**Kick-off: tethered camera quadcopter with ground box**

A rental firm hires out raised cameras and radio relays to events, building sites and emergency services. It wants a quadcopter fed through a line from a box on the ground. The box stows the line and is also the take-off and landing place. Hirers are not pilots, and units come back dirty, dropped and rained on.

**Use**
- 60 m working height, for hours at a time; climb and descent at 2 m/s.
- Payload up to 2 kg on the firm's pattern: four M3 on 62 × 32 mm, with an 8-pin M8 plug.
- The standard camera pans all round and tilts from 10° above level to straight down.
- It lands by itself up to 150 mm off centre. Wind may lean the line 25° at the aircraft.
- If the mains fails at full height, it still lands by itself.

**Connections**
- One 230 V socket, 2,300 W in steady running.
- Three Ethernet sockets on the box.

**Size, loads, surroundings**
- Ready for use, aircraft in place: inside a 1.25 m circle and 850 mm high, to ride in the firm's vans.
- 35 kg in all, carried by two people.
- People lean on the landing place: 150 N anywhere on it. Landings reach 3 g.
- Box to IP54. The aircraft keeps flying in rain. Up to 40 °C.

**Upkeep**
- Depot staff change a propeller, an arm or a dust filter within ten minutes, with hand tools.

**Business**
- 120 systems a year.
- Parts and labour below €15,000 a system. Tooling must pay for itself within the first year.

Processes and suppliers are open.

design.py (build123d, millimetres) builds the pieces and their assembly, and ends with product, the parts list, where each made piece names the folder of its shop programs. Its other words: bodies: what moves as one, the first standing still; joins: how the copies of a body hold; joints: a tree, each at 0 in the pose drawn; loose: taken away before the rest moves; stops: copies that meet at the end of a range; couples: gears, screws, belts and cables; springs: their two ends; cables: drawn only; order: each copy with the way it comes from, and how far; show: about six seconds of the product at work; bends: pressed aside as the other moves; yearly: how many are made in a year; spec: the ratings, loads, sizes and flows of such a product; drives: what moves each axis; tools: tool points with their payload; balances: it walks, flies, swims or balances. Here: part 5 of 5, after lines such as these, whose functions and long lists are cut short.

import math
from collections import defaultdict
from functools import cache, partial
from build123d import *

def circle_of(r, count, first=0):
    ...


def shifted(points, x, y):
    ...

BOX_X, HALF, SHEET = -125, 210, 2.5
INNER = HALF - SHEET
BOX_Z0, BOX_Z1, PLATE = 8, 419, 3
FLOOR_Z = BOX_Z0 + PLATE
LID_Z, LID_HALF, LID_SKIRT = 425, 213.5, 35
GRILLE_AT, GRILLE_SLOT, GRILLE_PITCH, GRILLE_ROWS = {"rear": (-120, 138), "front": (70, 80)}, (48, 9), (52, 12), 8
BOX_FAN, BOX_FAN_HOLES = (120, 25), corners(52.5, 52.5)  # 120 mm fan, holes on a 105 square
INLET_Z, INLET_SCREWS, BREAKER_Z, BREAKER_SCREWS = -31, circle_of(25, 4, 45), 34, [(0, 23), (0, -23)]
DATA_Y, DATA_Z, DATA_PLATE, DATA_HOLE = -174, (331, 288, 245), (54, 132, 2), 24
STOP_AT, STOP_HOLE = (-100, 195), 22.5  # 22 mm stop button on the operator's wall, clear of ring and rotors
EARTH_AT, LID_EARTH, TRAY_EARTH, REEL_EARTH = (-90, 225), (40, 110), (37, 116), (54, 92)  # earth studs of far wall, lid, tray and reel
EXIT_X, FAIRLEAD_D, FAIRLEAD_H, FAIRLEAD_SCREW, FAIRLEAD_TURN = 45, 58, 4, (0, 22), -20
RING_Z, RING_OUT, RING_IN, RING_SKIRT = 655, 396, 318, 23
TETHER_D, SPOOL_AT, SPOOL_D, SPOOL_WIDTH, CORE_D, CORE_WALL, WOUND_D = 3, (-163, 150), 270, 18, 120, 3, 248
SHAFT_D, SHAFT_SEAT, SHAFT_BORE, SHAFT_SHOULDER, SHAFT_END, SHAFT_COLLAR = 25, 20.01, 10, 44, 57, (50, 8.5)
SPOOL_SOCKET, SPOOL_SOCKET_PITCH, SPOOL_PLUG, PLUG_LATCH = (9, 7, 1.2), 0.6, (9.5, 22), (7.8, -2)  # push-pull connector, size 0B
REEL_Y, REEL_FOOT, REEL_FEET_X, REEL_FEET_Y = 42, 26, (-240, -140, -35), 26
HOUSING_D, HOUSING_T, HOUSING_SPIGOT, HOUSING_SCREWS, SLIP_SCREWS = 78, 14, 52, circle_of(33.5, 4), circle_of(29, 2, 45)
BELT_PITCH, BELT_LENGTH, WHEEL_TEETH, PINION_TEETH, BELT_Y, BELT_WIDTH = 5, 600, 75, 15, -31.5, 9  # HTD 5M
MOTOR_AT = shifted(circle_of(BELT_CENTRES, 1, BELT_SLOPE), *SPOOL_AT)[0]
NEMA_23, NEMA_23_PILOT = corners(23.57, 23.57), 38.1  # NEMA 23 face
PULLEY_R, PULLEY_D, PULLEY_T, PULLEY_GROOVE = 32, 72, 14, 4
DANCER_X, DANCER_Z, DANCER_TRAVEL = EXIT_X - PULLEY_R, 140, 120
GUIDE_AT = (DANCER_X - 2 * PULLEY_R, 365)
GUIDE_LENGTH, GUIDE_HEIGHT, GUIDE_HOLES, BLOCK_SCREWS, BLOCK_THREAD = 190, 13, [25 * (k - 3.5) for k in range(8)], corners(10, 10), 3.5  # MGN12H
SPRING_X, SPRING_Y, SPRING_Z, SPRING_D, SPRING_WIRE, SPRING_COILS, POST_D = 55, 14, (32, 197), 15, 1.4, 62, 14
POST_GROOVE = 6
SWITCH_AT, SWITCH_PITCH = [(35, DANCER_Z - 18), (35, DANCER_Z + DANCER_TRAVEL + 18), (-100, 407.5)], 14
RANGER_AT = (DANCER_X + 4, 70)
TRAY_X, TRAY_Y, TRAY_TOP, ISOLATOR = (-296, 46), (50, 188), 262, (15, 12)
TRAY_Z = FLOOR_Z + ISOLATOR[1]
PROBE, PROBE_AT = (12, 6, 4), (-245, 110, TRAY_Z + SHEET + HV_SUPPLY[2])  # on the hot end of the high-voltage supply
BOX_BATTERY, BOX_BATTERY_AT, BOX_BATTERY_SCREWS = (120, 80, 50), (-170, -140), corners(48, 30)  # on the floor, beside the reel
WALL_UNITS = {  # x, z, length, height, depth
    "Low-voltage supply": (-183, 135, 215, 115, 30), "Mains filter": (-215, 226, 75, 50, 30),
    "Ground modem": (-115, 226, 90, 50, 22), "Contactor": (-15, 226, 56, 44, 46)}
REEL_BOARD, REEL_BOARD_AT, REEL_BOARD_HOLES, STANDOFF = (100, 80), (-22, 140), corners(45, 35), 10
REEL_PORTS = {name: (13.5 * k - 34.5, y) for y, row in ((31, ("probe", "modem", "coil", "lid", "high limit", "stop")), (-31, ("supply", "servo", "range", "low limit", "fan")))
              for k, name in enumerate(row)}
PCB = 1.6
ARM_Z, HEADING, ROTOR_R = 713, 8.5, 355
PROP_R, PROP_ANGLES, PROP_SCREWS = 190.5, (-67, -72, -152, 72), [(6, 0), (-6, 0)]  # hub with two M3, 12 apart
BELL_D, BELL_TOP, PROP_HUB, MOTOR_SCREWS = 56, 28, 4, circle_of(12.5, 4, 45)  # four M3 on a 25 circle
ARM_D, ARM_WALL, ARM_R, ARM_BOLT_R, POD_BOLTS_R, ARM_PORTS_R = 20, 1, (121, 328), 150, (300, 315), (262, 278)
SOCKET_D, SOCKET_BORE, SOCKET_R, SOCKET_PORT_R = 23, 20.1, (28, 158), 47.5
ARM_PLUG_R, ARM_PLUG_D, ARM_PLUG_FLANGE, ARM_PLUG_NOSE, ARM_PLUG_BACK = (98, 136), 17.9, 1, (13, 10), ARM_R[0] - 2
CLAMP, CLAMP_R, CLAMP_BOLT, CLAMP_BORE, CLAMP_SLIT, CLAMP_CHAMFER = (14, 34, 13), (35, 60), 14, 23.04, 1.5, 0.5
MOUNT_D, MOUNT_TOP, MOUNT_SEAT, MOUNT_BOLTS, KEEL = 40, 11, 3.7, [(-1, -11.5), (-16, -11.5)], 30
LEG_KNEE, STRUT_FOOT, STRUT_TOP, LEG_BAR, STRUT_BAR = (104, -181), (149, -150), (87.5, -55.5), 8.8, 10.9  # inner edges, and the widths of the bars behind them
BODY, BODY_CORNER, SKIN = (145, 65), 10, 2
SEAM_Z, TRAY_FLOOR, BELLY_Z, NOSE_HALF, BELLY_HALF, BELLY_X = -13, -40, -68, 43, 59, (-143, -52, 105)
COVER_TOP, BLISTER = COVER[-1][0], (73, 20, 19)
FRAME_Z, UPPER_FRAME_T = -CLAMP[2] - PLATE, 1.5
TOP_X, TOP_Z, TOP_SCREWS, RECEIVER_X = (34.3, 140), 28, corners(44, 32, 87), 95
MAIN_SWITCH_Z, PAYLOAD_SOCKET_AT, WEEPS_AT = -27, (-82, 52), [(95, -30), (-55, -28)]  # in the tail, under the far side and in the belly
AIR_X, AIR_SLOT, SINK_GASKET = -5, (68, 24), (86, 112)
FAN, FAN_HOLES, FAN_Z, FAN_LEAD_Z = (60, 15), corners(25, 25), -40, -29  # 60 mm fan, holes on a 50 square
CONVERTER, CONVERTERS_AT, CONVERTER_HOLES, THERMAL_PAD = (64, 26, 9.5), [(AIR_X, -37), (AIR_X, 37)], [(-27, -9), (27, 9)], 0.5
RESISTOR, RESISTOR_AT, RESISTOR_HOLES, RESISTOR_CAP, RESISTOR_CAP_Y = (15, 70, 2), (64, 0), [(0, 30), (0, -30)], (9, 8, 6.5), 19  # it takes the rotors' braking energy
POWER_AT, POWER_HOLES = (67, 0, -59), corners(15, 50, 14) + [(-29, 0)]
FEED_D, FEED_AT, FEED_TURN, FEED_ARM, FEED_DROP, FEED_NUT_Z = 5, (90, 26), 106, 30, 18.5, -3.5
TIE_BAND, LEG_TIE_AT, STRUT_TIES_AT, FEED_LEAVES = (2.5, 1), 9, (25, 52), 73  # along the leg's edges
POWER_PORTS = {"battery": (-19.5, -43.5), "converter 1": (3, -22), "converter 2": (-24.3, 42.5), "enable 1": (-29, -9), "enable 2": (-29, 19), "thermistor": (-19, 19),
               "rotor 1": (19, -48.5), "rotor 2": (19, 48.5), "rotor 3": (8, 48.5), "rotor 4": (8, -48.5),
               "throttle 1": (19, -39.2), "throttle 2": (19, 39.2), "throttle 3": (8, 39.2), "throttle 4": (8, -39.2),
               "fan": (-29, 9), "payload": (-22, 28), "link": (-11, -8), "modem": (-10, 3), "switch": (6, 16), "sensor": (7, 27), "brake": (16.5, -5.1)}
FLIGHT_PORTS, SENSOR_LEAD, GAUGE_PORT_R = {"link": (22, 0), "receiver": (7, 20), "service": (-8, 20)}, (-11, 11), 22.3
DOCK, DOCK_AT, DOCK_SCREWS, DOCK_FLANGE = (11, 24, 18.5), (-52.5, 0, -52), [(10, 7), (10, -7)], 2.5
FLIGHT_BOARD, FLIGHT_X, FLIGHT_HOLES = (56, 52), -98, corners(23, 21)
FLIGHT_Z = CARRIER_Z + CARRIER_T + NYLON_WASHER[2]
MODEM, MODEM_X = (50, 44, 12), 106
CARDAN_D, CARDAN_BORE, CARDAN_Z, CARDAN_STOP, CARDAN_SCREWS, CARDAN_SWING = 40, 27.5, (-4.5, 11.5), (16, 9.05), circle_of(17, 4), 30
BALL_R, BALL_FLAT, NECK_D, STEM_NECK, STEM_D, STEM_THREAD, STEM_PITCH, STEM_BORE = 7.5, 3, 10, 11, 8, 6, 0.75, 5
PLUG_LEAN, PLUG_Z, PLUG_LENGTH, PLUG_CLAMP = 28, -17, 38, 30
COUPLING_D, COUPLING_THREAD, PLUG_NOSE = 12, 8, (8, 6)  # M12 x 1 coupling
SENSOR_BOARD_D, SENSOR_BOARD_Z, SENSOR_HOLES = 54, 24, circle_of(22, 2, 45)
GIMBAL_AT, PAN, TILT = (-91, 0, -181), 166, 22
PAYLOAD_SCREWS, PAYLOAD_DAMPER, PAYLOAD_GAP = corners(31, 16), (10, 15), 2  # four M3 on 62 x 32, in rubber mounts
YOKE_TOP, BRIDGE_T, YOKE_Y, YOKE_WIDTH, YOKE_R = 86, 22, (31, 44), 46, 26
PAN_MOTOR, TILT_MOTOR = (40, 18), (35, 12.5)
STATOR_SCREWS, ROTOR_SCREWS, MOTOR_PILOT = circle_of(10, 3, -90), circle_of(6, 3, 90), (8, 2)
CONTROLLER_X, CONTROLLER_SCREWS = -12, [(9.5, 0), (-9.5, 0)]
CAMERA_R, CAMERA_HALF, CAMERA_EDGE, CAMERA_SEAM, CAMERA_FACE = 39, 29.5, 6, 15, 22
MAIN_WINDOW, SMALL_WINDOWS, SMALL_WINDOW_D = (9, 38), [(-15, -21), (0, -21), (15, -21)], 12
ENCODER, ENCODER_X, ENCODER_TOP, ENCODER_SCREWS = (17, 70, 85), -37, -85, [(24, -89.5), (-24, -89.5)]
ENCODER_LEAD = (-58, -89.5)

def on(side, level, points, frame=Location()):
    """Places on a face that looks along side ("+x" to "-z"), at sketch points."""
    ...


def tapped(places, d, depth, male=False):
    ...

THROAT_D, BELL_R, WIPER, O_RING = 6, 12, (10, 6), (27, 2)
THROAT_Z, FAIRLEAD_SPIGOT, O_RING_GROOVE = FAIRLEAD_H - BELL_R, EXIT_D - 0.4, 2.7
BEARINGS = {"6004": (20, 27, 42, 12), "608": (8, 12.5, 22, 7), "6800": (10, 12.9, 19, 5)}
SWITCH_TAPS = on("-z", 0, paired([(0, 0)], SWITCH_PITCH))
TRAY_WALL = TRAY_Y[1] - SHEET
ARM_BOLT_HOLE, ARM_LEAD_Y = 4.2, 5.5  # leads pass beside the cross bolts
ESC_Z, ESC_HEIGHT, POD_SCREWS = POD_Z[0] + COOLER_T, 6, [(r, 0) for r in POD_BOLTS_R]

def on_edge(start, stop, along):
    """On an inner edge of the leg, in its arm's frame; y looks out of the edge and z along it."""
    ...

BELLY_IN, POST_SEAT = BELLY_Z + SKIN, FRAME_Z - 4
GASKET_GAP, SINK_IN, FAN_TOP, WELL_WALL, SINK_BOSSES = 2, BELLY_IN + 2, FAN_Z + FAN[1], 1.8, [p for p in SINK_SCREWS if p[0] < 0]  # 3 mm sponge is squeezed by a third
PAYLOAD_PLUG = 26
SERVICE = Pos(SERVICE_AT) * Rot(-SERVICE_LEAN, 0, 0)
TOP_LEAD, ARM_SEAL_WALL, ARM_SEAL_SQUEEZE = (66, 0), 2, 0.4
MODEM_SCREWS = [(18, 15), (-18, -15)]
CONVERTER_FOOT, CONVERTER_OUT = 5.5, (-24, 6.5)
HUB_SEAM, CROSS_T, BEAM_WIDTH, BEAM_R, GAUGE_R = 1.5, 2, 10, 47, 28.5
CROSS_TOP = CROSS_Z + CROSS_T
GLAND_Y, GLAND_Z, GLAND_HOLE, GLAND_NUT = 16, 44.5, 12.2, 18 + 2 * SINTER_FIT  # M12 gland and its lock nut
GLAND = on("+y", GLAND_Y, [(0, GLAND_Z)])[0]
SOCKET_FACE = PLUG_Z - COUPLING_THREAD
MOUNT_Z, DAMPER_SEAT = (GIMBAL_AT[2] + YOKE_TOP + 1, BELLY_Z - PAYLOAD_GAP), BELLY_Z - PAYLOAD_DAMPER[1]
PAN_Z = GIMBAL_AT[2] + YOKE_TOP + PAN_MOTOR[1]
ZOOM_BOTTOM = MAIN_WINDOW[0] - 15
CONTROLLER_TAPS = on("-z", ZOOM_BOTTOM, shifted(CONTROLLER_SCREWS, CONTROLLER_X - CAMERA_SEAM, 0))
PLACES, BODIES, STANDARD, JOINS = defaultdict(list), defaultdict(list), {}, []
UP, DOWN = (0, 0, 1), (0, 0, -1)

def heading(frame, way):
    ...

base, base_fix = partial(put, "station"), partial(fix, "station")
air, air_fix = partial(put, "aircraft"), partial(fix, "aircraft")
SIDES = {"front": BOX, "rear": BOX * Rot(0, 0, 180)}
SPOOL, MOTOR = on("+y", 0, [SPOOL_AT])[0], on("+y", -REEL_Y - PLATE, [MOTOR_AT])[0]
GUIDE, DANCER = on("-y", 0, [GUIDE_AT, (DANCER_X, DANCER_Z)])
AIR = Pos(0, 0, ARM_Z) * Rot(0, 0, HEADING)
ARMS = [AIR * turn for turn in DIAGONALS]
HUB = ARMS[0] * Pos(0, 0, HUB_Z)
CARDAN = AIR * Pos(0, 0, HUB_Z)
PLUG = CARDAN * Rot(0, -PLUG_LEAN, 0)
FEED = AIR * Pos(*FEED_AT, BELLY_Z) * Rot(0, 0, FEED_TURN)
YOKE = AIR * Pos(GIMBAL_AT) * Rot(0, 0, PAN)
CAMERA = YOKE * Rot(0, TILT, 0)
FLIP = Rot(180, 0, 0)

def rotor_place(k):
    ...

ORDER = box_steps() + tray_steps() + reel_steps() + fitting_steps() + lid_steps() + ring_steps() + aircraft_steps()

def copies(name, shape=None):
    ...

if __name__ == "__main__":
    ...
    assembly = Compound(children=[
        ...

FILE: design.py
        *copies("Button screw M4x12"),  # Button screw M4x12
        *copies("Button screw M4x20"),  # Button screw M4x20
        *copies("Button screw M4x25"),  # Button screw M4x25
        *copies("Button screw M4x30"),  # Button screw M4x30
        *copies("Button screw M4x8"),  # Button screw M4x8
        *copies("Button screw M5x10"),  # Button screw M5x10
        *copies("Button screw M5x12"),  # Button screw M5x12
        *copies("Button screw M5x16"),  # Button screw M5x16
        *copies("Button screw M5x35"),  # Button screw M5x35
        *copies("Button screw M5x8"),  # Button screw M5x8
        *copies("Cap screw M2x10"),  # Cap screw M2x10
        *copies("Cap screw M2x6"),  # Cap screw M2x6
        *copies("Cap screw M3x12"),  # Cap screw M3x12
        *copies("Cap screw M3x8"),  # Cap screw M3x8
        *copies("Clinch nut M3"),  # Clinch nut M3
        *copies("Clinch nut M4"),  # Clinch nut M4
        *copies("Clinch nut M5"),  # Clinch nut M5
        *copies("Clinch stud M4x12"),  # Clinch stud M4x12
        *copies("Clinch stud M4x18"),  # Clinch stud M4x18
        *copies("Clinch stud M4x35"),  # Clinch stud M4x35
        *copies("Countersunk screw M3x10"),  # Countersunk screw M3x10
        *copies("Countersunk screw M3x8"),  # Countersunk screw M3x8
        *copies("Countersunk screw M5x12"),  # Countersunk screw M5x12
        *copies("Dowel pin 3x10"),  # Dowel pin 3x10
        *copies("Dowel pin 3x12"),  # Dowel pin 3x12
        *copies("Dowel pin 3x6"),  # Dowel pin 3x6
        *copies("Dowel pin 3x8"),  # Dowel pin 3x8
        *copies("Gland M12"),  # Gland M12
        *copies("Insert M3x4"),  # Insert M3x4
        *copies("Insert M4x6"),  # Insert M4x6
        *copies("Lock nut M3"),  # Lock nut M3
        *copies("Lock nut M4"),  # Lock nut M4
        *copies("Nut M5"),  # Nut M5
        *copies("Nylon washer M3"),  # Nylon washer M3
        *copies("O-ring 27x2"),  # O-ring 27x2
        *copies("Rivet 3x3.7"),  # Rivet 3x3.7
        *copies("Set screw M4x5"),  # Set screw M4x5
        *copies("Standoff M3x10"),  # Standoff M3x10
        *copies("Standoff M4x6"),  # Standoff M4x6
        *copies("Tapping screw 2.2x16"),  # Tapping screw 2.2x16
        *copies("Tapping screw 2.2x6.5"),  # Tapping screw 2.2x6.5
        *copies("Tapping screw 2.2x9.5"),  # Tapping screw 2.2x9.5
        *copies("Tapping screw 2.9x25"),  # Tapping screw 2.9x25
        *copies("Tapping screw 2.9x6.5"),  # Tapping screw 2.9x6.5
        *copies("Tapping screw 2.9x9.5"),  # Tapping screw 2.9x9.5
        *copies("Thin nut M12x0.75"),  # Thin nut M12x0.75
        *copies("Thin nut M12x1.5"),  # Thin nut M12x1.5
        *copies("Thin nut M5"),  # Thin nut M5
        *copies("Thin nut M8x0.75"),  # Thin nut M8x0.75
        *copies("Washer M3"),  # Washer M3
        *copies("Washer M4"),  # Washer M4
        *copies("Washer M5"),  # Washer M5
    ])


# ---------------------------------------------------------------- product
TAN, BLACK, GREY = "#a3957a paint", "#1c1c1e paint", "#77797c plastic"
NYLON, ANODISED, CARBON, BRIGHT = "#232326 plastic", "#1d1e20 anodised", "#1b1c1e plastic", "aluminium"
SHEET_AL, BAR_AL, STAINLESS, ACETAL = "aluminium 5052-H32", "aluminium 6061-T6", "stainless steel 304", "acetal (POM)"
LAMINATE = "phenolic laminate"


def made(material, finish, *names, **words):
    return {name: {"folder": name.lower().replace(" ", "_").replace("-", "_"), "material": material, "finish": finish, **words} for name in names}


def bought(name, finish, material, grams, **words):
    return {"bought": name, "finish": finish, "material": material, "grams": grams, **words}


def thread(d, pitch, start, stop, male=False):
    return {"male": male, "d": d, "pitch": pitch, "from": start, "to": stop}


def hinge(name, on_body, moves, frame, axis=UP, **words):
    return {"name": name, "type": "hinge", "on": on_body, "moves": moves, "at": frame.position, "axis": heading(frame, axis), **words}


def gimbal_motor(which, name, size, grams):
    return {f"{which} stator": bought(name, ANODISED, BAR_AL, 0.6 * grams, threads=tapped(on("+z", 0, STATOR_SCREWS), 2.5, 5)),
            f"{which} rotor": bought(name, ANODISED, BAR_AL, 0.4 * grams, threads=tapped(on("-z", -size[1], ROTOR_SCREWS), 2.5, 5))}


def mount_threads(size, d):
    return tapped(on("+z", size[1], [(0, 0)]) + on("-z", 0, [(0, 0)]), d, size[1] / 2 - 0.3)


ROTOR_MOTOR, SERVO = "brushless outrunner motor 5006, 24N28P, 450 rpm/V, 24 V 650 W", "brushless servo motor NEMA 23, 24 V 180 W 0.6 N m, with driver, braking resistor, encoder and brake"
SLIP_RING, LINEAR_GUIDE, HANDLE = "capsule slip ring, 2 ways, 600 V 10 A, with drive slot", "linear guide MGN12H, rail 190", "recessed spring-loaded case handle 166 x 110"
BUFFER, TETHER_PLUG = "bonded rubber bush 35 x 19, 70 Shore A, on a steel core, bore 4.5", "tether plug, 2 poles, 600 V 10 A, keyed, with self-locking coupling nut M12 x 1 and cable clamp"
FEED_PLUG = "angled plug M12, K-coded, 5 sockets, 630 V 12 A, IP67, on a 5 mm screened PUR cable"
UNIT_NAMES = {"Low-voltage supply": ("power supply 230 V to 24 V 350 W, fused", 760), "Mains filter": ("mains filter 250 V 16 A with surge arrester", 240),
              "Ground modem": ("power-line modem 400 V DC with coupler and insulation monitor", 140),
              "Contactor": ("DC contactor 500 V 20 A, coil 24 V, with precharge and discharge resistors", 190)}

HEAD_FINISH = {"STUD M4x18": TAN, "STUD M4x35": TAN, "STUD M4x12": TAN, **dict.fromkeys(("ISO7380 M3x8", "ISO7380 M3x10", "ISO7380 M3x16", "ISO7380 M3x20", "ISO7380 M4x10", "ISO7380 M5x16", "RIVET 3x3.7", "ISO7380 M2.5x6",
                                                   "ISO4762 M2x10", "TAPPING 2.2x16"), "stainless steel")}

PIECES = {
    **made(SHEET_AL, TAN, "Front wall", "Rear wall", "Floor", "Rim", "Lid"),
    **made(SHEET_AL, BRIGHT, "Supply tray", "Drive plate", "Rail plate"),
    **made(SHEET_AL, "#3a3c42 paint", "Ring half", "Long skirt", "Short skirt"),
    **made(SHEET_AL, BLACK, "Data plate"),
    **made(SHEET_AL, ANODISED, "Yoke liner", "Controller cooler", "Fin cover", "Boot ring"),
    **made(BAR_AL, BLACK, "Support tube"),
    **made(BAR_AL, ANODISED, "Near rail", "Far rail", "Arm socket", "Arm clamp", "Propeller washer"),
    **made(BAR_AL, ANODISED, "Arm", "Foot"),
    **made(BAR_AL, BRIGHT, "Tie bar", "Bearing housing", "Spool core", "Spool flange", "Carriage", "Tilt pivot", "Cardan sleeve"),
    **made(BAR_AL, "#d9d6cc anodised", "Fairlead"),
    **made("aluminium 7075-T6", BRIGHT, "Spool shaft", "Sensor cross"),
    **made("aluminium 6063-T6", ANODISED, "Heat sink"),
    **made("stainless steel 303", "stainless steel", "Guide axle", "Dancer axle", "Anchor post", "Carriage post", "Ball stem"),
    **made(STAINLESS, "stainless steel", "Guard hook", "Guard ring", "Flight carrier"),
    **made(STAINLESS, "stainless steel", "Dancer spring"),
    **made("mild steel S235", "#b39a50 zinc", "U-bolt"),
    **made(ACETAL, "#e9e6dc plastic", "Pulley"),
    **made(ACETAL, "#e9e6dc plastic", "Cardan ring"),  # a grade filled with PTFE
    **made(LAMINATE, CARBON, "Leg", "Lower frame", "Upper frame", "Flight deck"),
    **made("rubber EPDM", "#2c2a29 rubber", "Bumper"),
    **made("silicone", "black rubber", "Right arm seal", "Left arm seal"),
    **made("foam", "dark grey foam", "Lid gasket", "Shroud gasket", "Shell gasket", "Sink gasket", "Fan gasket", "Battery pad"),  # closed-cell EPDM sponge
    **made("foam", "dark grey foam", "Air filter", "Louvre mat"),  # open-cell polyurethane
    **made("PA12", NYLON, "Connector panel"),  # a flame-retardant grade
    **made("PA12", NYLON, "Louvre shroud", "Filter cowl", "Right bracket", "Left bracket", "Ring splice", "Lower shell", "Cover", "Intake hood", "Top housing", "Fan collar",
           "Guide keeper", "Dancer keeper", "Motor mount", "Controller pod", "Leg shoulder", "Sensor hub", "Sensor bowl", "Payload mount"),
    **made("PA12", GREY, "Yoke bridge", "Yoke arm", "Camera shell", "Camera face"),
    **made("FR4", "green plastic", "Reel board", "Power board", "Flight board", "Sensor board"),
    **{name: {"bought": standard, **({"finish": HEAD_FINISH[standard]} if standard in HEAD_FINISH else {})} for name, standard in STANDARD.items()},
    **{f"Bearing {size} {ring}": {"bought": f"BEARING {size}"} for size in BEARINGS for ring in ("inner", "outer")},
    "Motor base": bought(ROTOR_MOTOR, ANODISED, BAR_AL, 18, threads=tapped(on("-z", 0, MOTOR_SCREWS), 3, 6)),
    "Motor winding": bought(ROTOR_MOTOR, "copper", "copper", 56),
    "Motor bell": bought(ROTOR_MOTOR, ANODISED, BAR_AL, 34, threads=tapped(on("+z", BELL_TOP, PROP_SCREWS), 3, 5.5)),
    "Propeller CW": bought("carbon propeller 15 x 5, clockwise", "#62646a plastic", "PA6-GF30", 21),
    "Propeller CCW": bought("carbon propeller 15 x 5, anticlockwise", "#62646a plastic", "PA6-GF30", 21),
    "Speed controller": bought("brushless speed controller 6 to 8S (35 V) 40 A, braking limited to 8 A, potted, with cooling plate", "black plastic", "PC", 12),
    "Cable bush": bought("snap-in cable grommet bush for a 9 mm hole", "black plastic", "PA6", 0.15),
    "Knurled nut": bought("low knurled nut M4, 14 across, with nylon locking insert", "blackened steel", "mild steel S235", 4, threads=[thread(4, 0.7, (0, 0, 0), (0, 0, 4.5))]),
    "Motor sleeve": bought("knurled and flanged heat-set compression limiter 4.6 x 7 for M3", "brass", "brass C360", 0.7),
    "Arm receptacle": bought("keyed round receptacle 18 mm, 2 poles 30 A and 2 signal pins, with leads", "black plastic", "PA6", 6),
    "Arm plug": bought("keyed round plug 18 mm, 2 poles 30 A and 2 signal pins, with leads", "black plastic", "PA6", 6),
    "Converter": bought("regulated DC converter 400 V to 25 V 1200 W, potted, with leads, current sharing and remote on/off", "black plastic", "PBT-GF30", 75),
    "Thermal pad": bought("thermal pad 64 x 26 x 0.5", "grey rubber", "silicone", 2),
    "Braking resistor": bought("thick-film braking resistor on steel, 1 ohm, 100 W on a sink and 1 kW for 1 s, with leads and XT30 plug", "#27408b plastic", "stainless steel 430", 18),
    "Body fan": bought("fan 60 x 15, 12 V 4 W, IP68", "black plastic", "PBT-GF30", 45),
    "Battery": bought("plug-in lithium-ion pack 6S 21.6 V 4 Ah 70 A with fuse, thermistor, protection and balancing board, and shrouded contacts", "#27408b plastic", "PVC", 465),
    "Battery dock": bought("keyed blind-mate battery receptacle, 2 poles 90 A and 2 signal pins, with leads", "black plastic", "PA6", 12),
    "Air modem": bought("power-line modem 400 V DC with coupler and fallback radio", BRIGHT, BAR_AL, 45, threads=tapped(on("-z", 0, MODEM_SCREWS), 3, 7)),
    "Satellite receiver": bought("GNSS receiver with patch antenna and compass, 5 V", "#c9c2b0 plastic", "FR4", 22),
    "Service socket": bought("service socket M8 with cap", "black plastic", "PA6", 5, threads=[thread(8, 0.75, (0, 0, 0), (0, 0, -8), True)]),
    "Main switch": bought("locking toggle switch, 2 poles, 30 V 3 A, IP67", "black plastic", "PA6", 12, threads=[thread(12, 0.75, (0, 0, 0), (0, 0, 9), True)]),
    "Payload socket": bought("panel socket M8, 8 pins, 1.5 A each, IP67", "black plastic", "PA6", 4, threads=[thread(8, 0.75, (0, 0, 0), (0, 0, -8), True), thread(8, 1, (0, 0, 3), (0, 0, 10), True)]),
    "Payload plug": bought("cable plug M8, 8 pins, 1.5 A each, IP67", "black plastic", "PA6", 5, threads=[thread(8, 1, (0, 0, 0), (0, 0, 7.5))]),
    "Payload damper": bought("rubber mount 10 x 15, M3 both ends", "black rubber", "rubber NR", 2.5, threads=mount_threads(PAYLOAD_DAMPER, 3)),
    "Payload cord": bought("stainless steel cord 1.2 mm, 49 between M3 eyes", "stainless steel", STAINLESS, 1.5),
    "Damper": bought("hollow silicone damper ball 10 x 6 for 5 mm holes, 30 Shore A, 1 N/mm", "black rubber", "silicone", 0.3),
    "Strain gauge": bought("encapsulated foil strain gauge, full bridge for a double-bending beam, 350 ohm", "#c8862a plastic", "PET", 0.1),
    "Stem liner": bought("bell-mouthed insulating bush 5 x 20", "white plastic", "PTFE", 0.7),
    "Tether socket": bought("tether socket M12 x 1, 2 poles, 600 V 10 A, keyed, with leads", "#6b5f45 paint", BAR_AL, 5,
                            threads=[thread(STEM_D, STEM_PITCH, (0, 0, -STEM_NECK), (0, 0, -STEM_NECK - STEM_THREAD - 0.5)), thread(COUPLING_D, 1, (0, 0, SOCKET_FACE), (0, 0, PLUG_Z + 0.5), True)]),
    "Tether plug": bought(TETHER_PLUG, "#6b5f45 paint", BAR_AL, 16),
    "Coupling nut": bought(TETHER_PLUG, "#6b5f45 paint", BAR_AL, 2, threads=[thread(COUPLING_D, 1, (0, 0, 0), (0, 0, -COUPLING_THREAD))]),
    "Feed socket": bought("panel plug M12, K-coded, 5 pins, 630 V 12 A, IP67, with leads", "black plastic", "PA6", 7,
                          threads=[thread(COUPLING_D, 1.5, (0, 0, 0), (0, 0, SKIN + 6), True), thread(COUPLING_D, 1, (0, 0, FEED_NUT_Z - COUPLING_THREAD), (0, 0, FEED_NUT_Z + 0.5), True)]),
    "Feed plug": bought(FEED_PLUG, "black plastic", "TPU", 24),
    "Feed nut": bought(FEED_PLUG, "black plastic", "PA6", 1, threads=[thread(COUPLING_D, 1, (0, 0, 0), (0, 0, -COUPLING_THREAD))]),
    "Leg tie": bought("cable tie 2.5 x 80, UV-proof", "black plastic", "PA6", 0.2, flexible=True),
    "Strut tie": bought("cable tie 2.5 x 100, UV-proof", "black plastic", "PA6", 0.25, flexible=True),
    "Sensor boot": bought("silicone joystick gaiter, 59 across, collar 12, 0.6 thick", "black rubber", "silicone", 3.5),
    **gimbal_motor("Pan", "gimbal motor 3506, with slip ring, encoder and driver, 12 V", PAN_MOTOR, 64),
    **gimbal_motor("Tilt", "gimbal motor 2804, with slip ring, encoder and driver, 12 V", TILT_MOTOR, 42),
    "Zoom camera": bought("zoom camera module 12 V 3 W", "black plastic", BAR_AL, 70, threads=tapped(CONTROLLER_TAPS, 2, 5)),
    "Gimbal controller": bought("gimbal controller 12 V with gyro and a 5 V 1 A output", "black plastic", "PC", 5),
    "Sensor bar": bought("thermal camera, pointer and rangefinder module 5 V", "black plastic", "PC", 18),
    "Main window": bought("coated glass window 38 x 1.5", "#8f9660 plastic", "glass", 4),
    "Small window": bought("coated glass window 12 x 1.5", "#15171a plastic", "glass", 0.5),
    "Thermal window": bought("germanium window 12 x 1.5, coated for 8 to 14 um", "#15171a plastic", "germanium", 0.9),
    "Video encoder": bought("video encoder 12 V 6 W in its case", ANODISED, BAR_AL, 110),

    "Reel motor": bought(SERVO, BLACK, BAR_AL, 1400, threads=tapped(on("+z", 0, NEMA_23), 4, 9)),
    "Reel motor shaft": bought(SERVO, "steel", "steel C45", 22),
    "Belt pinion": bought("timing pulley HTD 5M, 15 teeth, bore 8", BRIGHT, BAR_AL, 16, threads=tapped(on("-y", -9, [(0, 10.3)]), 4, 5)),
    "Belt wheel": bought("timing pulley HTD 5M, 75 teeth, 14 wide, bore 25, four holes on a 38 circle", BRIGHT, BAR_AL, 290),
    "Wave spring": bought("wave spring washer for a 42 mm bearing bore, 0.4 thick, 2.6 free, 80 N at 1.5", "blackened steel", "spring steel", 1.1, flexible=True),
    "Spool socket": bought("push-pull socket, size 0B, 2 poles 10 A, keyed, with leads", "steel", "brass C360", 2.5, threads=[thread(SPOOL_SOCKET[0], SPOOL_SOCKET_PITCH, (0, 0, 0), (0, 0, -SPOOL_SOCKET[1]), True)]),
    "Spool plug": bought("push-pull plug, size 0B, 2 poles 10 A, keyed, with latch and cable collet", "steel", "brass C360", 8),
    "Core bush": bought("snap-in cable grommet bush for a 12 mm hole", "black plastic", "PA6", 0.2),
    "Belt": bought(f"timing belt HTD {BELT_LENGTH}-5M-9", "black rubber", "rubber CR", 20),
    "Wound tether": bought("tether line 3 mm, two copper wires in PTFE with aramid, 600 V, 200 C, 72 m", "#2b2b2b plastic", "PTFE", 1220),
    "Slip ring": bought(SLIP_RING, "black plastic", "PC", 45),
    "Slip ring rotor": bought(SLIP_RING, "black plastic", "PC", 10),
    "Guide rail": bought(LINEAR_GUIDE, "steel", "stainless steel 420", 124),
    "Guide block": bought(LINEAR_GUIDE, "steel", "stainless steel 420", 54, threads=tapped(on("+z", GUIDE_HEIGHT, BLOCK_SCREWS), 3, BLOCK_THREAD)),
    "Buffer": bought(BUFFER, "black rubber", "rubber NR", 18),
    "Buffer core": bought(BUFFER, "steel", "mild steel S235", 9),
    "Proximity switch": bought("inductive proximity switch 24 V, front sensing, 4 mm on any metal", "#d8b21c plastic", "PBT-GF30", 8, threads=tapped(SWITCH_TAPS, 3, 7)),
    "Lid switch": bought("inductive proximity switch 24 V, top sensing, 4 mm on any metal", "#d8b21c plastic", "PBT-GF30", 8, threads=tapped(SWITCH_TAPS, 3, 7)),
    "Range sensor": bought("laser distance sensor 24 V", "#27408b plastic", "ABS", 20, threads=tapped(SWITCH_TAPS, 3, 7)),
    "High-voltage supply": bought("isolated power supply 230 V to 400 V DC 2000 W (3000 W for 5 s), fused, with fan and line-drop compensation", BRIGHT, BAR_AL, 1950),
    **{name: bought(text, "black plastic" if name == "Contactor" else BRIGHT, BAR_AL, grams) for name, (text, grams) in UNIT_NAMES.items()},
    "Isolator": bought("rubber mount 15 x 12, M4 both ends", "black rubber", "rubber NR", 7, threads=mount_threads(ISOLATOR, 4)),
    "Box fan": bought("fan 120 x 25, 24 V 11 W, 55 L/s, 140 Pa, IP55", "black plastic", "PBT-GF30", 240),
    "Heat probe": bought("surface temperature probe, NTC 10k, with lead", "black plastic", "PC", 3),
    "Box battery": bought("backup battery 24 V 10 A 25 Wh, lithium iron phosphate, with charger and five-minute cut-off", "black plastic", "PC", 500, threads=tapped(on("-z", 0, BOX_BATTERY_SCREWS), 4, 8)),
    "Foot cap": bought("push-on rubber cap for 40 x 6 flat bar", "black rubber", "rubber EPDM", 8),
    "Handle dish": bought(HANDLE, BLACK, "steel DC01", 260),
    "Handle bail": bought(HANDLE, BLACK, "mild steel S235", 110),
    "Mains inlet": bought("mains inlet 250 V 16 A with screw cap, IP67", "black plastic", "PA6", 110, threads=tapped(on("-z", 0, INLET_SCREWS), 3, 7)),
    "Breaker": bought("earth-leakage breaker switch 16 A with fuse and weather flap", "black plastic", "PA6", 160, threads=tapped(on("-z", 0, [p[::-1] for p in BREAKER_SCREWS]), 3, 7)),
    "Data socket": bought("flanged Ethernet socket for a 24 mm hole, with sealing cap, IP65", "black plastic", "PA6", 28),
    "Stop button": bought("emergency stop button 22 mm, two break contacts", "red plastic", "PA6", 45, threads=[thread(22, 1.5, (0, 0, 0), (0, 0, -14), True)]),
    "Stop button nut": bought("panel nut M22 x 1.5", "black plastic", "PA6", 3, threads=[thread(22, 1.5, (0, 0, 0), (0, 0, 6))]),
    "Thumb screw": bought("knurled thumb screw M4 x 10 with locking patch", "#d9d2bf plastic", STAINLESS, 5, threads=[thread(4, 0.7, (0, 0, 0), (0, 0, -10), True)]),
    "Shoulder screw": bought("low-head shoulder screw 5 x 6, M4", "blackened steel", STAINLESS, 2.5, threads=[thread(4, 0.7, (0, 0, 0), (0, 0, -5), True)]),
    "Tether wiper": bought("slit rubber wiper ring 3 x 10 x 6", "black rubber", "rubber NBR", 0.8),
    "Circlip": bought("internal circlip DIN 472, 22 x 1", "blackened steel", "spring steel", 1.1),
    "Strap loop": bought("footman loop 54 x 14", BLACK, "steel DC01", 12),
    "Tie-down": bought("tie-down clip with wire bail", "stainless steel", STAINLESS, 12),
    "Tube cushion": bought("cushion clamp for 22 mm tube", "black rubber", "rubber EPDM", 11),
}


PAIR, BLACK_PAIR, SIGNAL_PAIR, PHASES = ("red", "black"), ("black", "black"), ("white", "black"), ("black", "black", "black")


def lead(d, colour, *runs, radius=None):
    """A cable by the corners of its way: each run is (body, frame, points); a fourth number at a corner is its radius."""
    way = [(body, (frame * Pos(p[:3])).position) for body, frame, points in runs for p in points]
    radii = [p[3] if len(p) > 3 else radius or 3.2 * d for _, _, points in runs for p in points]
    legs = [(b - a).normalized() for (_, a), (_, b) in zip(way, way[1:])]
    through = [[*way[0], legs[0]]]
    for (body, corner), radius, before, after in zip(way[1:], radii[1:], legs, legs[1:]):
        half = math.radians(before.get_angle(after)) / 2
        crown = corner + (after - before).normalized() * radius * (1 / math.cos(half) - 1)
        bend = [(corner - before * radius * math.tan(half), before), (crown, (before + after).normalized()), (corner + after * radius * math.tan(half), after)]
        through += [[body, *point] for point in bend if (point[0] - through[-1][1]).length > 0.5]
    through.append([*way[-1], legs[-1]])
    return bundle(d, colour, through) if isinstance(colour, tuple) else [{"d": d, "finish": f"{colour} rubber", "through": through}]


def bundle(d, colours, through):
    """Cores side by side, in the room of one cable."""
    core_d = d / (1 + 1 / math.sin(math.pi / len(colours)))
    cores, side = [[] for _ in colours], through[0][2].cross(Vector(UP) + Vector(0.01, 0, 0))
    for body, point, way in through:
        side = (side - way * side.dot(way)).normalized()
        for core, (u, v) in zip(cores, circle_of((d - core_d) / 2, len(cores))):
            core.append([body, point + side * u + way.cross(side) * v, way])
    return [{"d": round(core_d, 2), "finish": f"{colour} rubber", "through": core} for core, colour in zip(cores, colours)]


def box_lead(d, colour, *points):
    return lead(d, colour, ("station", Location(), points))


def air_lead(d, colour, *points, frame=AIR, radius=None):
    return lead(d, colour, ("aircraft", frame, points), radius=radius)


def terminal(unit, up, out):
    """From the strip of a unit on the tray's wall, out to the plane y = out."""
    x, z, length, _, depth = WALL_UNITS[unit]
    return [(x - length / 2 + 4, y, z + up) for y in (TRAY_WALL - 0.7 * depth, out)]


def reel_port(name, out):
    x, z = shifted([REEL_PORTS[name]], *REEL_BOARD_AT)[0]
    return [(x, y, z) for y in (TRAY_Y[1] - STANDOFF - PCB, out)]


def power_port(name, up):
    x, y = shifted([POWER_PORTS[name]], *POWER_AT[:2])[0]
    return [(x, y, z) for z in (POWER_AT[2] + PCB, up)]


def flight_port(name, up):
    x, y = shifted([FLIGHT_PORTS[name]], FLIGHT_X, 0)[0]
    return [(x, y, z) for z in (up, FLIGHT_Z + PCB)]


def tether_cables():
    (x, z), (guide_x, guide_z), fall = SPOOL_AT, GUIDE_AT, DANCER_X - PULLEY_R
    reach, wound = Vector(guide_x - x, guide_z - z), (WOUND_D + TETHER_D) / 2
    normal = math.atan2(reach.Y, reach.X) + math.acos((wound - PULLEY_R) / reach.length)
    return [
        lead(TETHER_D, "black", ("station", Location(), [(x + wound * math.cos(normal), 0, z + wound * math.sin(normal)), (fall, 0, guide_z + PULLEY_R * math.tan(normal / 2))]),
             ("dancer", Location(), [(u, 0, DANCER_Z - PULLEY_R) for u in (fall, EXIT_X)]), ("station", Location(), [(EXIT_X, 0, LID_Z + THROAT_Z + 5, THROAT_D / 2 + BELL_R)]),
             ("tether plug", PLUG, [(0, 0, PLUG_Z - PLUG_LENGTH - 4, 15), (0, 0, PLUG_Z - PLUG_CLAMP)]), radius=PULLEY_R),
        lead(TETHER_D, "black", ("spool", SPOOL, [(0, -CORE_D / 2, 0), (0, -SHAFT_D / 2 - SPOOL_SOCKET[2] - SPOOL_PLUG[1], 0)])),
        lead(2.4, PAIR, ("spool", SPOOL, [(0, SPOOL_SOCKET[1] - SHAFT_D / 2, 0), (0, 0, 0), (0, 0, REEL_Y + PLATE + HOUSING_T - 32)]), radius=4),
    ]


def box_cables():
    inlet, breaker, supply, stud = (-290, 119, 245), (-284, 119, 310), (-268.5, 140, 54.2), (HALF + BOX_X - 12, -EARTH_AT[0], EARTH_AT[1])
    motor_left, motor_right = ((MOTOR_AT[0] + side * 28.5, -150, MOTOR_AT[1]) for side in (-1, 1))
    limits = [(x + 5, REEL_Y - 6, z) for x, z in SWITCH_AT]
    pole_x, pole_z = BOX_BATTERY_AT[0] - BOX_BATTERY[0] / 2 + 4, FLOOR_Z + 0.7 * BOX_BATTERY[2]
    probe, fan_edge = (PROBE_AT[0] + PROBE[0] / 2, PROBE_AT[1], PROBE_AT[2] + PROBE[2] / 2), (BOX_X + INNER - BOX_FAN[1] / 2, 150, GRILLE_AT["rear"][1] - BOX_FAN[0] / 2)
    return [
        box_lead(6.5, "grey", inlet, (-261, 119, 245), (-261, 119, 310), breaker),
        box_lead(6.5, "grey", (-284, 130, 320), (-248.5, 130, 320), *terminal("Mains filter", 12, 130)[::-1]),
        box_lead(6.5, "grey", *terminal("Mains filter", 0, 130), (-268.5, 130, 130), (-268.5, 130, supply[2])),
        box_lead(5, "grey", *terminal("Mains filter", -12, 143), *terminal("Low-voltage supply", 35, 143)[::-1]),
        box_lead(2.5, "green", (-290, 107, 236), (-278, 107, 236), (-278, 100, 205), (50, 90, 205), (50, 90, stud[2]), stud),
        box_lead(2.5, "green", (stud[0] + 2, 92, stud[2]), (stud[0] + 2, 116, stud[2]), (*TRAY_EARTH, stud[2]), (*TRAY_EARTH, TRAY_Z + 12)),
        box_lead(2.5, "green", (stud[0] + 2, 88, stud[2]), (stud[0] + 2, 70, stud[2]), (REEL_EARTH[0], REEL_Y + 9.5, 205), (REEL_EARTH[0], REEL_Y + 9.5, REEL_EARTH[1] + 2)),
        box_lead(2.5, "green", (stud[0] + 2, 90, stud[2] + 2), (stud[0] + 2, 90, 255), (60, 175, 300), (60, 175, 375), (*LID_EARTH, 385), (*LID_EARTH, LID_Z - 12)),  # slack to lift the lid
        box_lead(4, "orange", (supply[0], 80, supply[2]), (supply[0], 80, 80), (-60, 112, 80), (-60, 112, 190), *terminal("Contactor", 0, 112)[::-1]),
        box_lead(4, "orange", *terminal("Contactor", 12, 125), *terminal("Ground modem", 12, 125)[::-1]),
        box_lead(3, "orange", *terminal("Ground modem", 0, 140), (SPOOL_AT[0], 122, SPOOL_AT[1]), (SPOOL_AT[0], REEL_Y + PLATE + HOUSING_T + 42, SPOOL_AT[1])),
        *[box_lead(4, "blue", (-150 + 10 * k, 174, 251), (-150 + 10 * k, 174, 380), (-292 + 10 * k, 60, 380), (-292 + 10 * k, DATA_Y, 380), (-292 + 10 * k, DATA_Y, z), (-313, DATA_Y, z))
          for k, z in enumerate(DATA_Z)],
        box_lead(4, "red", *terminal("Low-voltage supply", -15, 146), *reel_port("supply", 146)[::-1]),
        box_lead(5, "red", *terminal("Low-voltage supply", -25, 120), (-288, 120, 76), (-288, -125, 70), (pole_x, -125, 70), (pole_x, -125, pole_z)),
        box_lead(5, "red", (pole_x, motor_left[1], pole_z), (pole_x, *motor_left[1:]), motor_left),
        box_lead(3, "black", *reel_port("servo", 130), (35, 90, 72), (73, 52, motor_right[2]), (73, *motor_right[1:]), motor_right),
        box_lead(2.5, PAIR, *reel_port("probe", 134), (-200, 134, 150), (-215, PROBE_AT[1], 100), (-215, PROBE_AT[1], probe[2]), probe),
        box_lead(2.5, PAIR, *reel_port("fan", 150), (40, 150, 62), (*fan_edge[:2], 62), fan_edge),
        box_lead(3, "blue", *reel_port("modem", 145), *terminal("Ground modem", -12, 145)[::-1]),
        box_lead(2.5, PAIR, *reel_port("coil", 128), *terminal("Contactor", -12, 128)[::-1]),
        box_lead(3, "yellow", *reel_port("stop", 110), (11, 110, 345), (-270, 110, 345), (-270, STOP_AT[0], 345), (-270, *STOP_AT), (BOX_X - HALF + 40, *STOP_AT)),
        box_lead(3, "black", *reel_port("low limit", 110), (35, 55.5, limits[0][2]), (68, 55.5, limits[0][2]), (68, *limits[0][1:]), limits[0]),
        box_lead(3, "black", *reel_port("high limit", 100), (68, 60, limits[1][2]), (68, *limits[1][1:]), limits[1]),
        box_lead(3, "black", *reel_port("lid", 90), (-70, 70, limits[2][2]), (-70, *limits[2][1:]), limits[2]),
        box_lead(3, "black", *reel_port("range", 75), (67, 58, 62), (67, 32, 62), (RANGER_AT[0] + 10, 32, 62)),
    ]


def arm_cables(k):
    """Supply (16 AWG) and throttle from the power board to the receptacle, on from the plug to the controller, and three phases (18 AWG) to the motor."""
    side, (supply_r, motor_r), top, beside = (-1, 1, 1, -1)[k], ARM_PORTS_R, ESC_Z + ESC_HEIGHT, 2.4
    arm_lead, leads = partial(air_lead, frame=ARMS[k]), []
    for name, d, colours, out, y, level, round_fan, radius in ((f"rotor {k + 1}", 6, PAIR, 0, ARM_LEAD_Y, (-25, -30.5)[k > 1], (-12, 43), 11),
                                                             (f"throttle {k + 1}", 1.4, SIGNAL_PAIR, beside, -ARM_LEAD_Y, (-29, -36)[k > 1], (-22, 38.5), 4)):
        root = [(ARM_PLUG_R[0], 0, 3 + out), (SOCKET_PORT_R - out, 0, 3 + out), (SOCKET_PORT_R - out, 0, level)]
        across = [(round_fan[0], side * round_fan[1], level)] * (k > 1)
        leads += [lead(d, colours, ("aircraft", ARMS[k], root), ("aircraft", AIR, across + power_port(name, level)[::-1]), radius=radius),
                  arm_lead(d, colours, (ARM_PLUG_R[1], y, 0), (190, y, 0), (supply_r + out, 0, 3 + out), (supply_r + out, 0, top), radius=radius)]
    y = ARM_LEAD_Y + 0.3
    return leads + [arm_lead(5, PHASES, (motor_r, 0, top), (motor_r, 0, 2), (290.5, y, 0), (ROTOR_R - 21, y, 0), (ROTOR_R - 21, y, MOUNT_TOP + 8.5), radius=9)]


def supply_cables():
    """400 V from the tether through feed cable and modem to both converters; their outputs (12 AWG), the battery's dock (10 AWG) and the braking resistor to the power board."""
    (fx, fy), top, dock_x, out_x = FEED_AT, BELLY_Z + THERMAL_PAD + CONVERTER[2], DOCK_AT[0] + 1, AIR_X + CONVERTER_OUT[0] + 4
    out_z, (near, far), under = top + 2.7, (y + CONVERTER_OUT[1] for _, y in CONVERTERS_AT), SINK_IN + 1.2
    edges = [(LEG_KNEE, STRUT_FOOT, 0.8), (STRUT_FOOT, STRUT_TOP, 2.4), (STRUT_FOOT, STRUT_TOP, FEED_LEAVES)]
    leads = [lead(2.4, BLACK_PAIR, ("tether plug", PLUG, [(0, 0, -STEM_NECK - STEM_THREAD - 0.5), (0, 0, BALL_R)]), ("aircraft", HUB, [(-1, 0, 27), (-1, 0, GLAND_Z), (-1, GLAND_Y - 4, GLAND_Z)]), radius=5),
             lead(FEED_D, "black", ("aircraft", HUB * GLAND, [(0, 0, -4), (0, 0, 30)]), ("aircraft", ARMS[1], [(76, 0, LEG_KNEE[1] + FEED_D / 2)]),
                  *[("aircraft", ARMS[1] * on_edge(*edge), [(0, FEED_D / 2, 0)]) for edge in edges], ("aircraft", FEED, [(FEED_ARM, 0, FEED_NUT_Z - FEED_DROP)])),
             air_lead(2.4, PAIR, (fx + 1.5, fy, BELLY_IN + 6), (fx + 1.5, fy, -40), (95, 42, -24), (95, 42, -5), (95, MODEM[1] / 2, -5))]
    for k, s in enumerate((-1, 1)):
        leads += [air_lead(2.4, PAIR, (108, s * MODEM[1] / 2, -5), (108, s * 42, -5), (108, s * 42, -24), (96, s * 33, -41), (-12, s * 36.3, -41), (-12, s * 36.3, top)),
                  air_lead(1.6, SIGNAL_PAIR, *power_port(f"enable {k + 1}", -44), (38, s * 36, -44), (15, s * 36, -44), (15, s * 36, top))]
    return leads + [
        air_lead(8, PAIR, (out_x, near, out_z), (20, near, out_z), (36, POWER_PORTS["converter 1"][1], out_z), power_port("converter 1", out_z)[1], radius=15),
        air_lead(8, PAIR, (out_x, far, out_z), power_port("converter 2", out_z)[1]),
        air_lead(10, PAIR, (dock_x, -DOCK[1] / 2, -46), (dock_x, POWER_PORTS["battery"][1], -50), power_port("battery", -52)[1], radius=18),
        air_lead(1.6, SIGNAL_PAIR, *power_port("thermistor", -46.5), (40, 40, -46.5), (dock_x, 40, -46.5), (dock_x, DOCK[1] / 2, -46.5)),
        air_lead(4, PAIR, (RESISTOR_AT[0] + RESISTOR_CAP[0] / 2, RESISTOR_CAP_Y, under), (81, RESISTOR_CAP_Y + 0.5, under), (81, RESISTOR_CAP_Y + 0.5, -21), *power_port("brake", -21)[::-1], radius=6),
        air_lead(2.5, PAIR, (BODY[0] - SKIN - 16, 0, MAIN_SWITCH_Z), (112, 0, MAIN_SWITCH_Z), *power_port("switch", MAIN_SWITCH_Z)[::-1]),
    ]


def payload_cables():
    (x, y), (pan_x, _, _), (lead_x, lead_z), encoder, side = PAYLOAD_SOCKET_AT, GIMBAL_AT, ENCODER_LEAD, ENCODER_X + ENCODER[0] / 2, ZOOM_BOTTOM - 4

    def drum(*points):
        return lead(1.6, PAIR, ("camera", CAMERA, points), radius=3.5)

    return [
        air_lead(3, PAIR, (x, y, TRAY_FLOOR + 8), (x, y, -23), (-56, y, -23), (-30, y, -43), (30, y, -43), *power_port("payload", -43)[::-1], radius=6),
        air_lead(4, "black", (x, y, TRAY_FLOOR - 3 - PAYLOAD_PLUG), (x, y, -89), (encoder, y, -92), (encoder, ENCODER[1] / 2, -92)),
        air_lead(2.4, PAIR, (ENCODER_X, 0, lead_z), (lead_x, 0, lead_z), (lead_x, 0, -72), (pan_x, 0, -71), (pan_x, 0, PAN_Z - MOTOR_PILOT[1]), radius=4.5),
        lead(2, PAIR, ("yoke", YOKE, [(0, 39, TILT_MOTOR[0] / 2), (0, 38, YOKE_TOP - 13), (0, 0, YOKE_TOP - 13), (0, 0, YOKE_TOP + MOTOR_PILOT[1])])),
        drum((0, CAMERA_HALF + MOTOR_PILOT[1], 0), (0, 21, 0), (CONTROLLER_X, 21, side), (CONTROLLER_X, 10, side)),
        drum((CONTROLLER_X, -10, side), (CONTROLLER_X, -20, side), (CONTROLLER_X, -20, 5), (CONTROLLER_X, -15, 5)),
        drum((CONTROLLER_X, 0, ZOOM_BOTTOM - 6), (CONTROLLER_X, *SMALL_WINDOWS[1]), (CAMERA_SEAM - 16, *SMALL_WINDOWS[1])),
    ]


def aircraft_cables():
    (fx, fy), level, over, gauge, socket = FEED_AT, -38.3, CLAMP[2] + UPPER_FRAME_T + 1.5, CROSS_TOP + 0.6, SENSOR_BOARD_Z - PCB - 2
    sensor, service = HUB * Pos(0, 0, SENSOR_BOARD_Z) * Rot(0, 0, 90) * FLIP, AIR * SERVICE
    return [
        lead(1.8, SIGNAL_PAIR, ("aircraft", sensor, [(*SENSOR_LEAD, -2)]), ("aircraft", HUB, [(1.3, -1.3, SENSOR_BOARD_Z + 2), (1.3, -1.3, GLAND_Z), (1.3, GLAND_Y - 4, GLAND_Z)])),
        air_lead(1.8, SIGNAL_PAIR, (fx - 1.5, fy, BELLY_IN + 6), (fx - 1.5, fy, -35), *power_port("sensor", -35)[::-1]),
        air_lead(2, PAIR, (FAN[0] / 2, 0, FAN_LEAD_Z), (39, 0, FAN_LEAD_Z), *power_port("fan", -45)[::-1]),
        air_lead(2.5, PAIR, (85, -8, -4.6), (85, -8, 6), *power_port("modem", 6)[::-1]),
        air_lead(2.5, PAIR, *power_port("link", level), (40, -35, level), (-36, -35, level), (-54, -19, level), (-54, -19, 8), *flight_port("link", 8)),
        air_lead(2, PAIR, (RECEIVER_X - 21, 0, COVER_TOP + 1.2), (TOP_LEAD[0], 0, COVER_TOP + 1.2), (TOP_LEAD[0], 0, 12), (52, 6, 12), (40, 6, over), (27, 10, over), (17, 24, over), (-50, 24, over), (-62, 22, 10),
                 *flight_port("receiver", 8), radius=3.5),
        lead(2, PAIR, ("aircraft", service, [(0, 0, -2), (0, 0, -8.5)]), ("aircraft", AIR, [(-9.4, 39.3, over), (-9.4, 26.5, over), (-51, 26.5, over), (-62, 25, 10), *flight_port("service", 7)]), radius=3),
        lead(1, "black", ("aircraft", service, [(0, 0, 31), (0, 0, 48), (0, 14, 58), (0, 27, 44), (0, 19, 20), (0, 6.5, 16)]), radius=12),  # the cap's lanyard
        *[air_lead(0.8, PAIR, (GAUGE_R, 0, gauge), (GAUGE_R + 5, 0, gauge), (GAUGE_R + 5, 0, socket), (GAUGE_PORT_R, 0, socket), frame=HUB * Rot(0, 0, 90 * k)) for k in range(4)],
    ]


def flying(turns, height, **more):
    paid = height - 2 * more.get("dancer", 0)
    return {**{f"rotor {k}": (-1) ** k * 360 * turns for k in range(1, 5)}, "flight.slide": height, "spool": round(math.degrees(2 * paid / WOUND_D)),
            "guide pulley": round(math.degrees(paid / PULLEY_R)), "dancer pulley": round(math.degrees((paid + height) / 2 / PULLEY_R)), **more}


product = {
    "name": "Tethered quadcopter with reel box and landing ring",
    "yearly": 120,
    "pieces": PIECES,
    "bodies": {"station": [], **{body: names for body, names in BODIES.items() if body != "station"}},
    "joins": JOINS,
    "joints": [
        # Free flight on the tether: only height and heading are listed
        {"name": "flight", "type": "turn-slide", "on": "station", "moves": "aircraft", "at": AIR.position, "axis": UP, "range": [0, 60000], "loose": True},
        *[hinge(f"rotor {k + 1}", "aircraft", f"rotor {k + 1}", rotor_place(k)) for k in range(4)],
        hinge("pan", "aircraft", "yoke", YOKE, range=[-180, 180]),
        hinge("tilt", "yoke", "camera", YOKE, (0, 1, 0), range=[-20 - TILT, 90 - TILT]),
        # The cardan lets the plug swing and not spin: the turns of the aircraft's heading go into the hanging line, and are flown out again
        hinge("tether lean", "aircraft", "cardan", CARDAN, (0, 1, 0), range=[PLUG_LEAN - CARDAN_SWING, PLUG_LEAN + CARDAN_SWING], holds_by="load"),
        hinge("tether tilt", "cardan", "tether plug", PLUG, (1, 0, 0), range=[-CARDAN_SWING, CARDAN_SWING], holds_by="load"),
        hinge("spool", "station", "spool", SPOOL),
        hinge("reel motor", "station", "reel motor", MOTOR),
        hinge("guide pulley", "station", "guide pulley", GUIDE, DOWN),
        {"name": "dancer", "type": "slide", "on": "station", "moves": "dancer", "at": DANCER.position, "axis": UP, "range": [0, DANCER_TRAVEL]},
        hinge("dancer pulley", "dancer", "dancer pulley", DANCER),
        # A spring in the dish folds each handle
        *[hinge(f"{which} handle", "station", f"{which} handle", PLACES["Handle bail"][k], (-1, 0, 0), range=[0, 90], holds_by="hand") for k, which in enumerate(SIDES)],
    ],
    "stops": [{"joint": "dancer", "at": at, "between": ["Carriage-1", f"Buffer-{k + 1}"]} for k, at in enumerate((0, DANCER_TRAVEL))]
    + [{"joint": "tether lean", "at": PLUG_LEAN + s * CARDAN_SWING, "between": ["Cardan ring-1", "Cardan sleeve-1"]} for s in (-1, 1)]
    + [{"joint": "tether tilt", "at": s * CARDAN_SWING, "between": ["Ball stem-1", "Cardan ring-1"]} for s in (-1, 1)],
    "couples": [{"follows": "reel motor", "drive": "spool", "between": ["Belt pinion-1", "Belt wheel-1"], "belt": "Belt-1"}],
    "bends": [["Sensor boot-1", copy] for copy in ("Ball stem-1", "Stem liner-1", "Tether socket-1", "Coupling nut-1", "Tether plug-1")],
    "springs": [{"copy": "Dancer spring-1", "from": ["station", (SPRING_X, SPRING_Y, SPRING_Z[0] + POST_GROOVE / 2)], "to": ["dancer", (SPRING_X, SPRING_Y, SPRING_Z[1] - POST_GROOVE / 2)]}],
    "drives": [
        # 8,700 rpm gives about 33 N a rotor, on the converters' 96 A alone: 132 N against 83 N of aircraft, payload, hanging tether and its pull
        *[{"joint": f"rotor {k}", "by": [f"Motor base-{k}", f"Motor bell-{k}"], "rated": 0.4, "peak": 0.55, "speed": 52200} for k in range(1, 5)],
        {"joint": "pan", "by": ["Pan stator-1", "Pan rotor-1"], "rated": 0.07, "peak": 0.1, "speed": 120},
        {"joint": "tilt", "by": ["Tilt stator-1", "Tilt rotor-1"], "rated": 0.035, "peak": 0.06, "speed": 120},
        {"joint": "spool", "by": ["Reel motor-1", "Reel motor shaft-1"], "rated": 2.8, "peak": 8, "speed": 2400, "brake": True},
    ],
    "tools": [{"on": "Payload mount-1", "at": (AIR * Pos(*GIMBAL_AT[:2], MOUNT_Z[1])).position, "payload_kg": 2}],
    "balances": True,
    "order": ORDER,
    "show": [
        {"move": flying(2, 0, tilt=-TILT), "seconds": 0.7, "steady": True},
        {"move": flying(8, 420, dancer=70, **{"tether lean": PLUG_LEAN - 5}), "seconds": 1.5},
        {"move": flying(13, 480, dancer=50, pan=-150, tilt=60, **{"flight.turn": 60, "tether tilt": 4}), "seconds": 1.3, "steady": True},
        {"move": flying(18, 420, dancer=60, pan=40, tilt=-30, **{"flight.turn": 0, "tether tilt": 0}), "seconds": 1.3, "steady": True},
        {"move": flying(23, 0, dancer=0, pan=0, tilt=0, **{"tether lean": 0}), "seconds": 1.5},
    ],
    # Rails and what they feed:
    #   230 V 16 A: inlet, earth-leakage breaker, filter, then both supplies; box, lid, tray and reel each have an earth stud.
    #   400 V DC 5 A (7 A for 5 s): high-voltage supply, contactor, ground modem, slip ring, spool plug, tether, plug, socket, feed cable, air modem, both converters.
    #   24 V 14 A (box): low-voltage supply to the reel servo (own driver, encoder and brake) and the reel board. The board switches the contactor's
    #     coil and the fan, commands the servo over RS-485, and reads the range sensor, both dancer limits, the lid switch and the heat probe.
    #     The box battery floats on this rail, so that servo and board still wind the line in when the mains fails.
    #   The stop button's two contacts break the contactor's coil and the servo's enable. An aircraft in flight lands on its battery and switches off;
    #     one that is disarmed has no battery on its bus, and is dead at once.
    #   25 V (aircraft): two converters of 48 A, each on its own XT60; four 40 A speed controllers, one in each arm's pod, take 47 A in a loaded hover
    #     and 96 A at most. The main switch in the tail breaks both the converters' enable and the battery's.
    #     Braking rotors lift the bus to 27.1 V at most: there a chopper puts 1 ohm across it, 730 W against the 620 W that four controllers return at full speed.
    #   21.6 V 70 A (battery, by its dock and an XT90): to the bus through a switch and an ideal diode of four MOSFETs each, only while the flight board holds it on.
    #     A 2 A charger fills it from the bus; the flight board reads its voltage, and doesn't arm on a low pack.
    #   12 V 3 A (power board), each branch with its own fuse: fan; air modem; payload socket, to the video encoder and through the motors' slip rings
    #     to the pan and tilt drivers, the gimbal controller and the zoom camera. The controller makes 5 V for the sensor bar.
    #   5 V 1 A (own regulator and fuse on the bus): flight board with receiver and service socket.
    #   5 V 0.5 A (from the 12 V): sensor board with its four gauges.
    # A cable with several cores is drawn as one to three; the ties inside box and shell, and the silicone that pots it in the shell's holes, are left out
    "cables": [cable for leads in (tether_cables(), box_cables(), *map(arm_cables, range(4)), supply_cables(), payload_cables(), aircraft_cables()) for cores in leads for cable in cores],
    "spec": {"grams": 30000,
             "volts": 230, "watts": 2300, "ip": 54,  # IP54 is the box's rating; motors and intake are open to rain
             # the reel's peak pull on its core, the payload in a landing at 3 g, and a hand on the ring
             "loads": [{"on": "Tether plug-1", "newtons": 130, "way": heading(PLUG, DOWN), "at": (PLUG * Pos(0, 0, PLUG_Z - PLUG_CLAMP)).position},
                       {"on": "Payload mount-1", "newtons": 60, "way": DOWN, "at": (AIR * Pos(*GIMBAL_AT[:2], PAN_Z)).position},
                       {"on": "Ring half-1", "newtons": 150, "way": DOWN, "at": (0, (RING_IN + RING_OUT) / 2, RING_Z)}]},
}
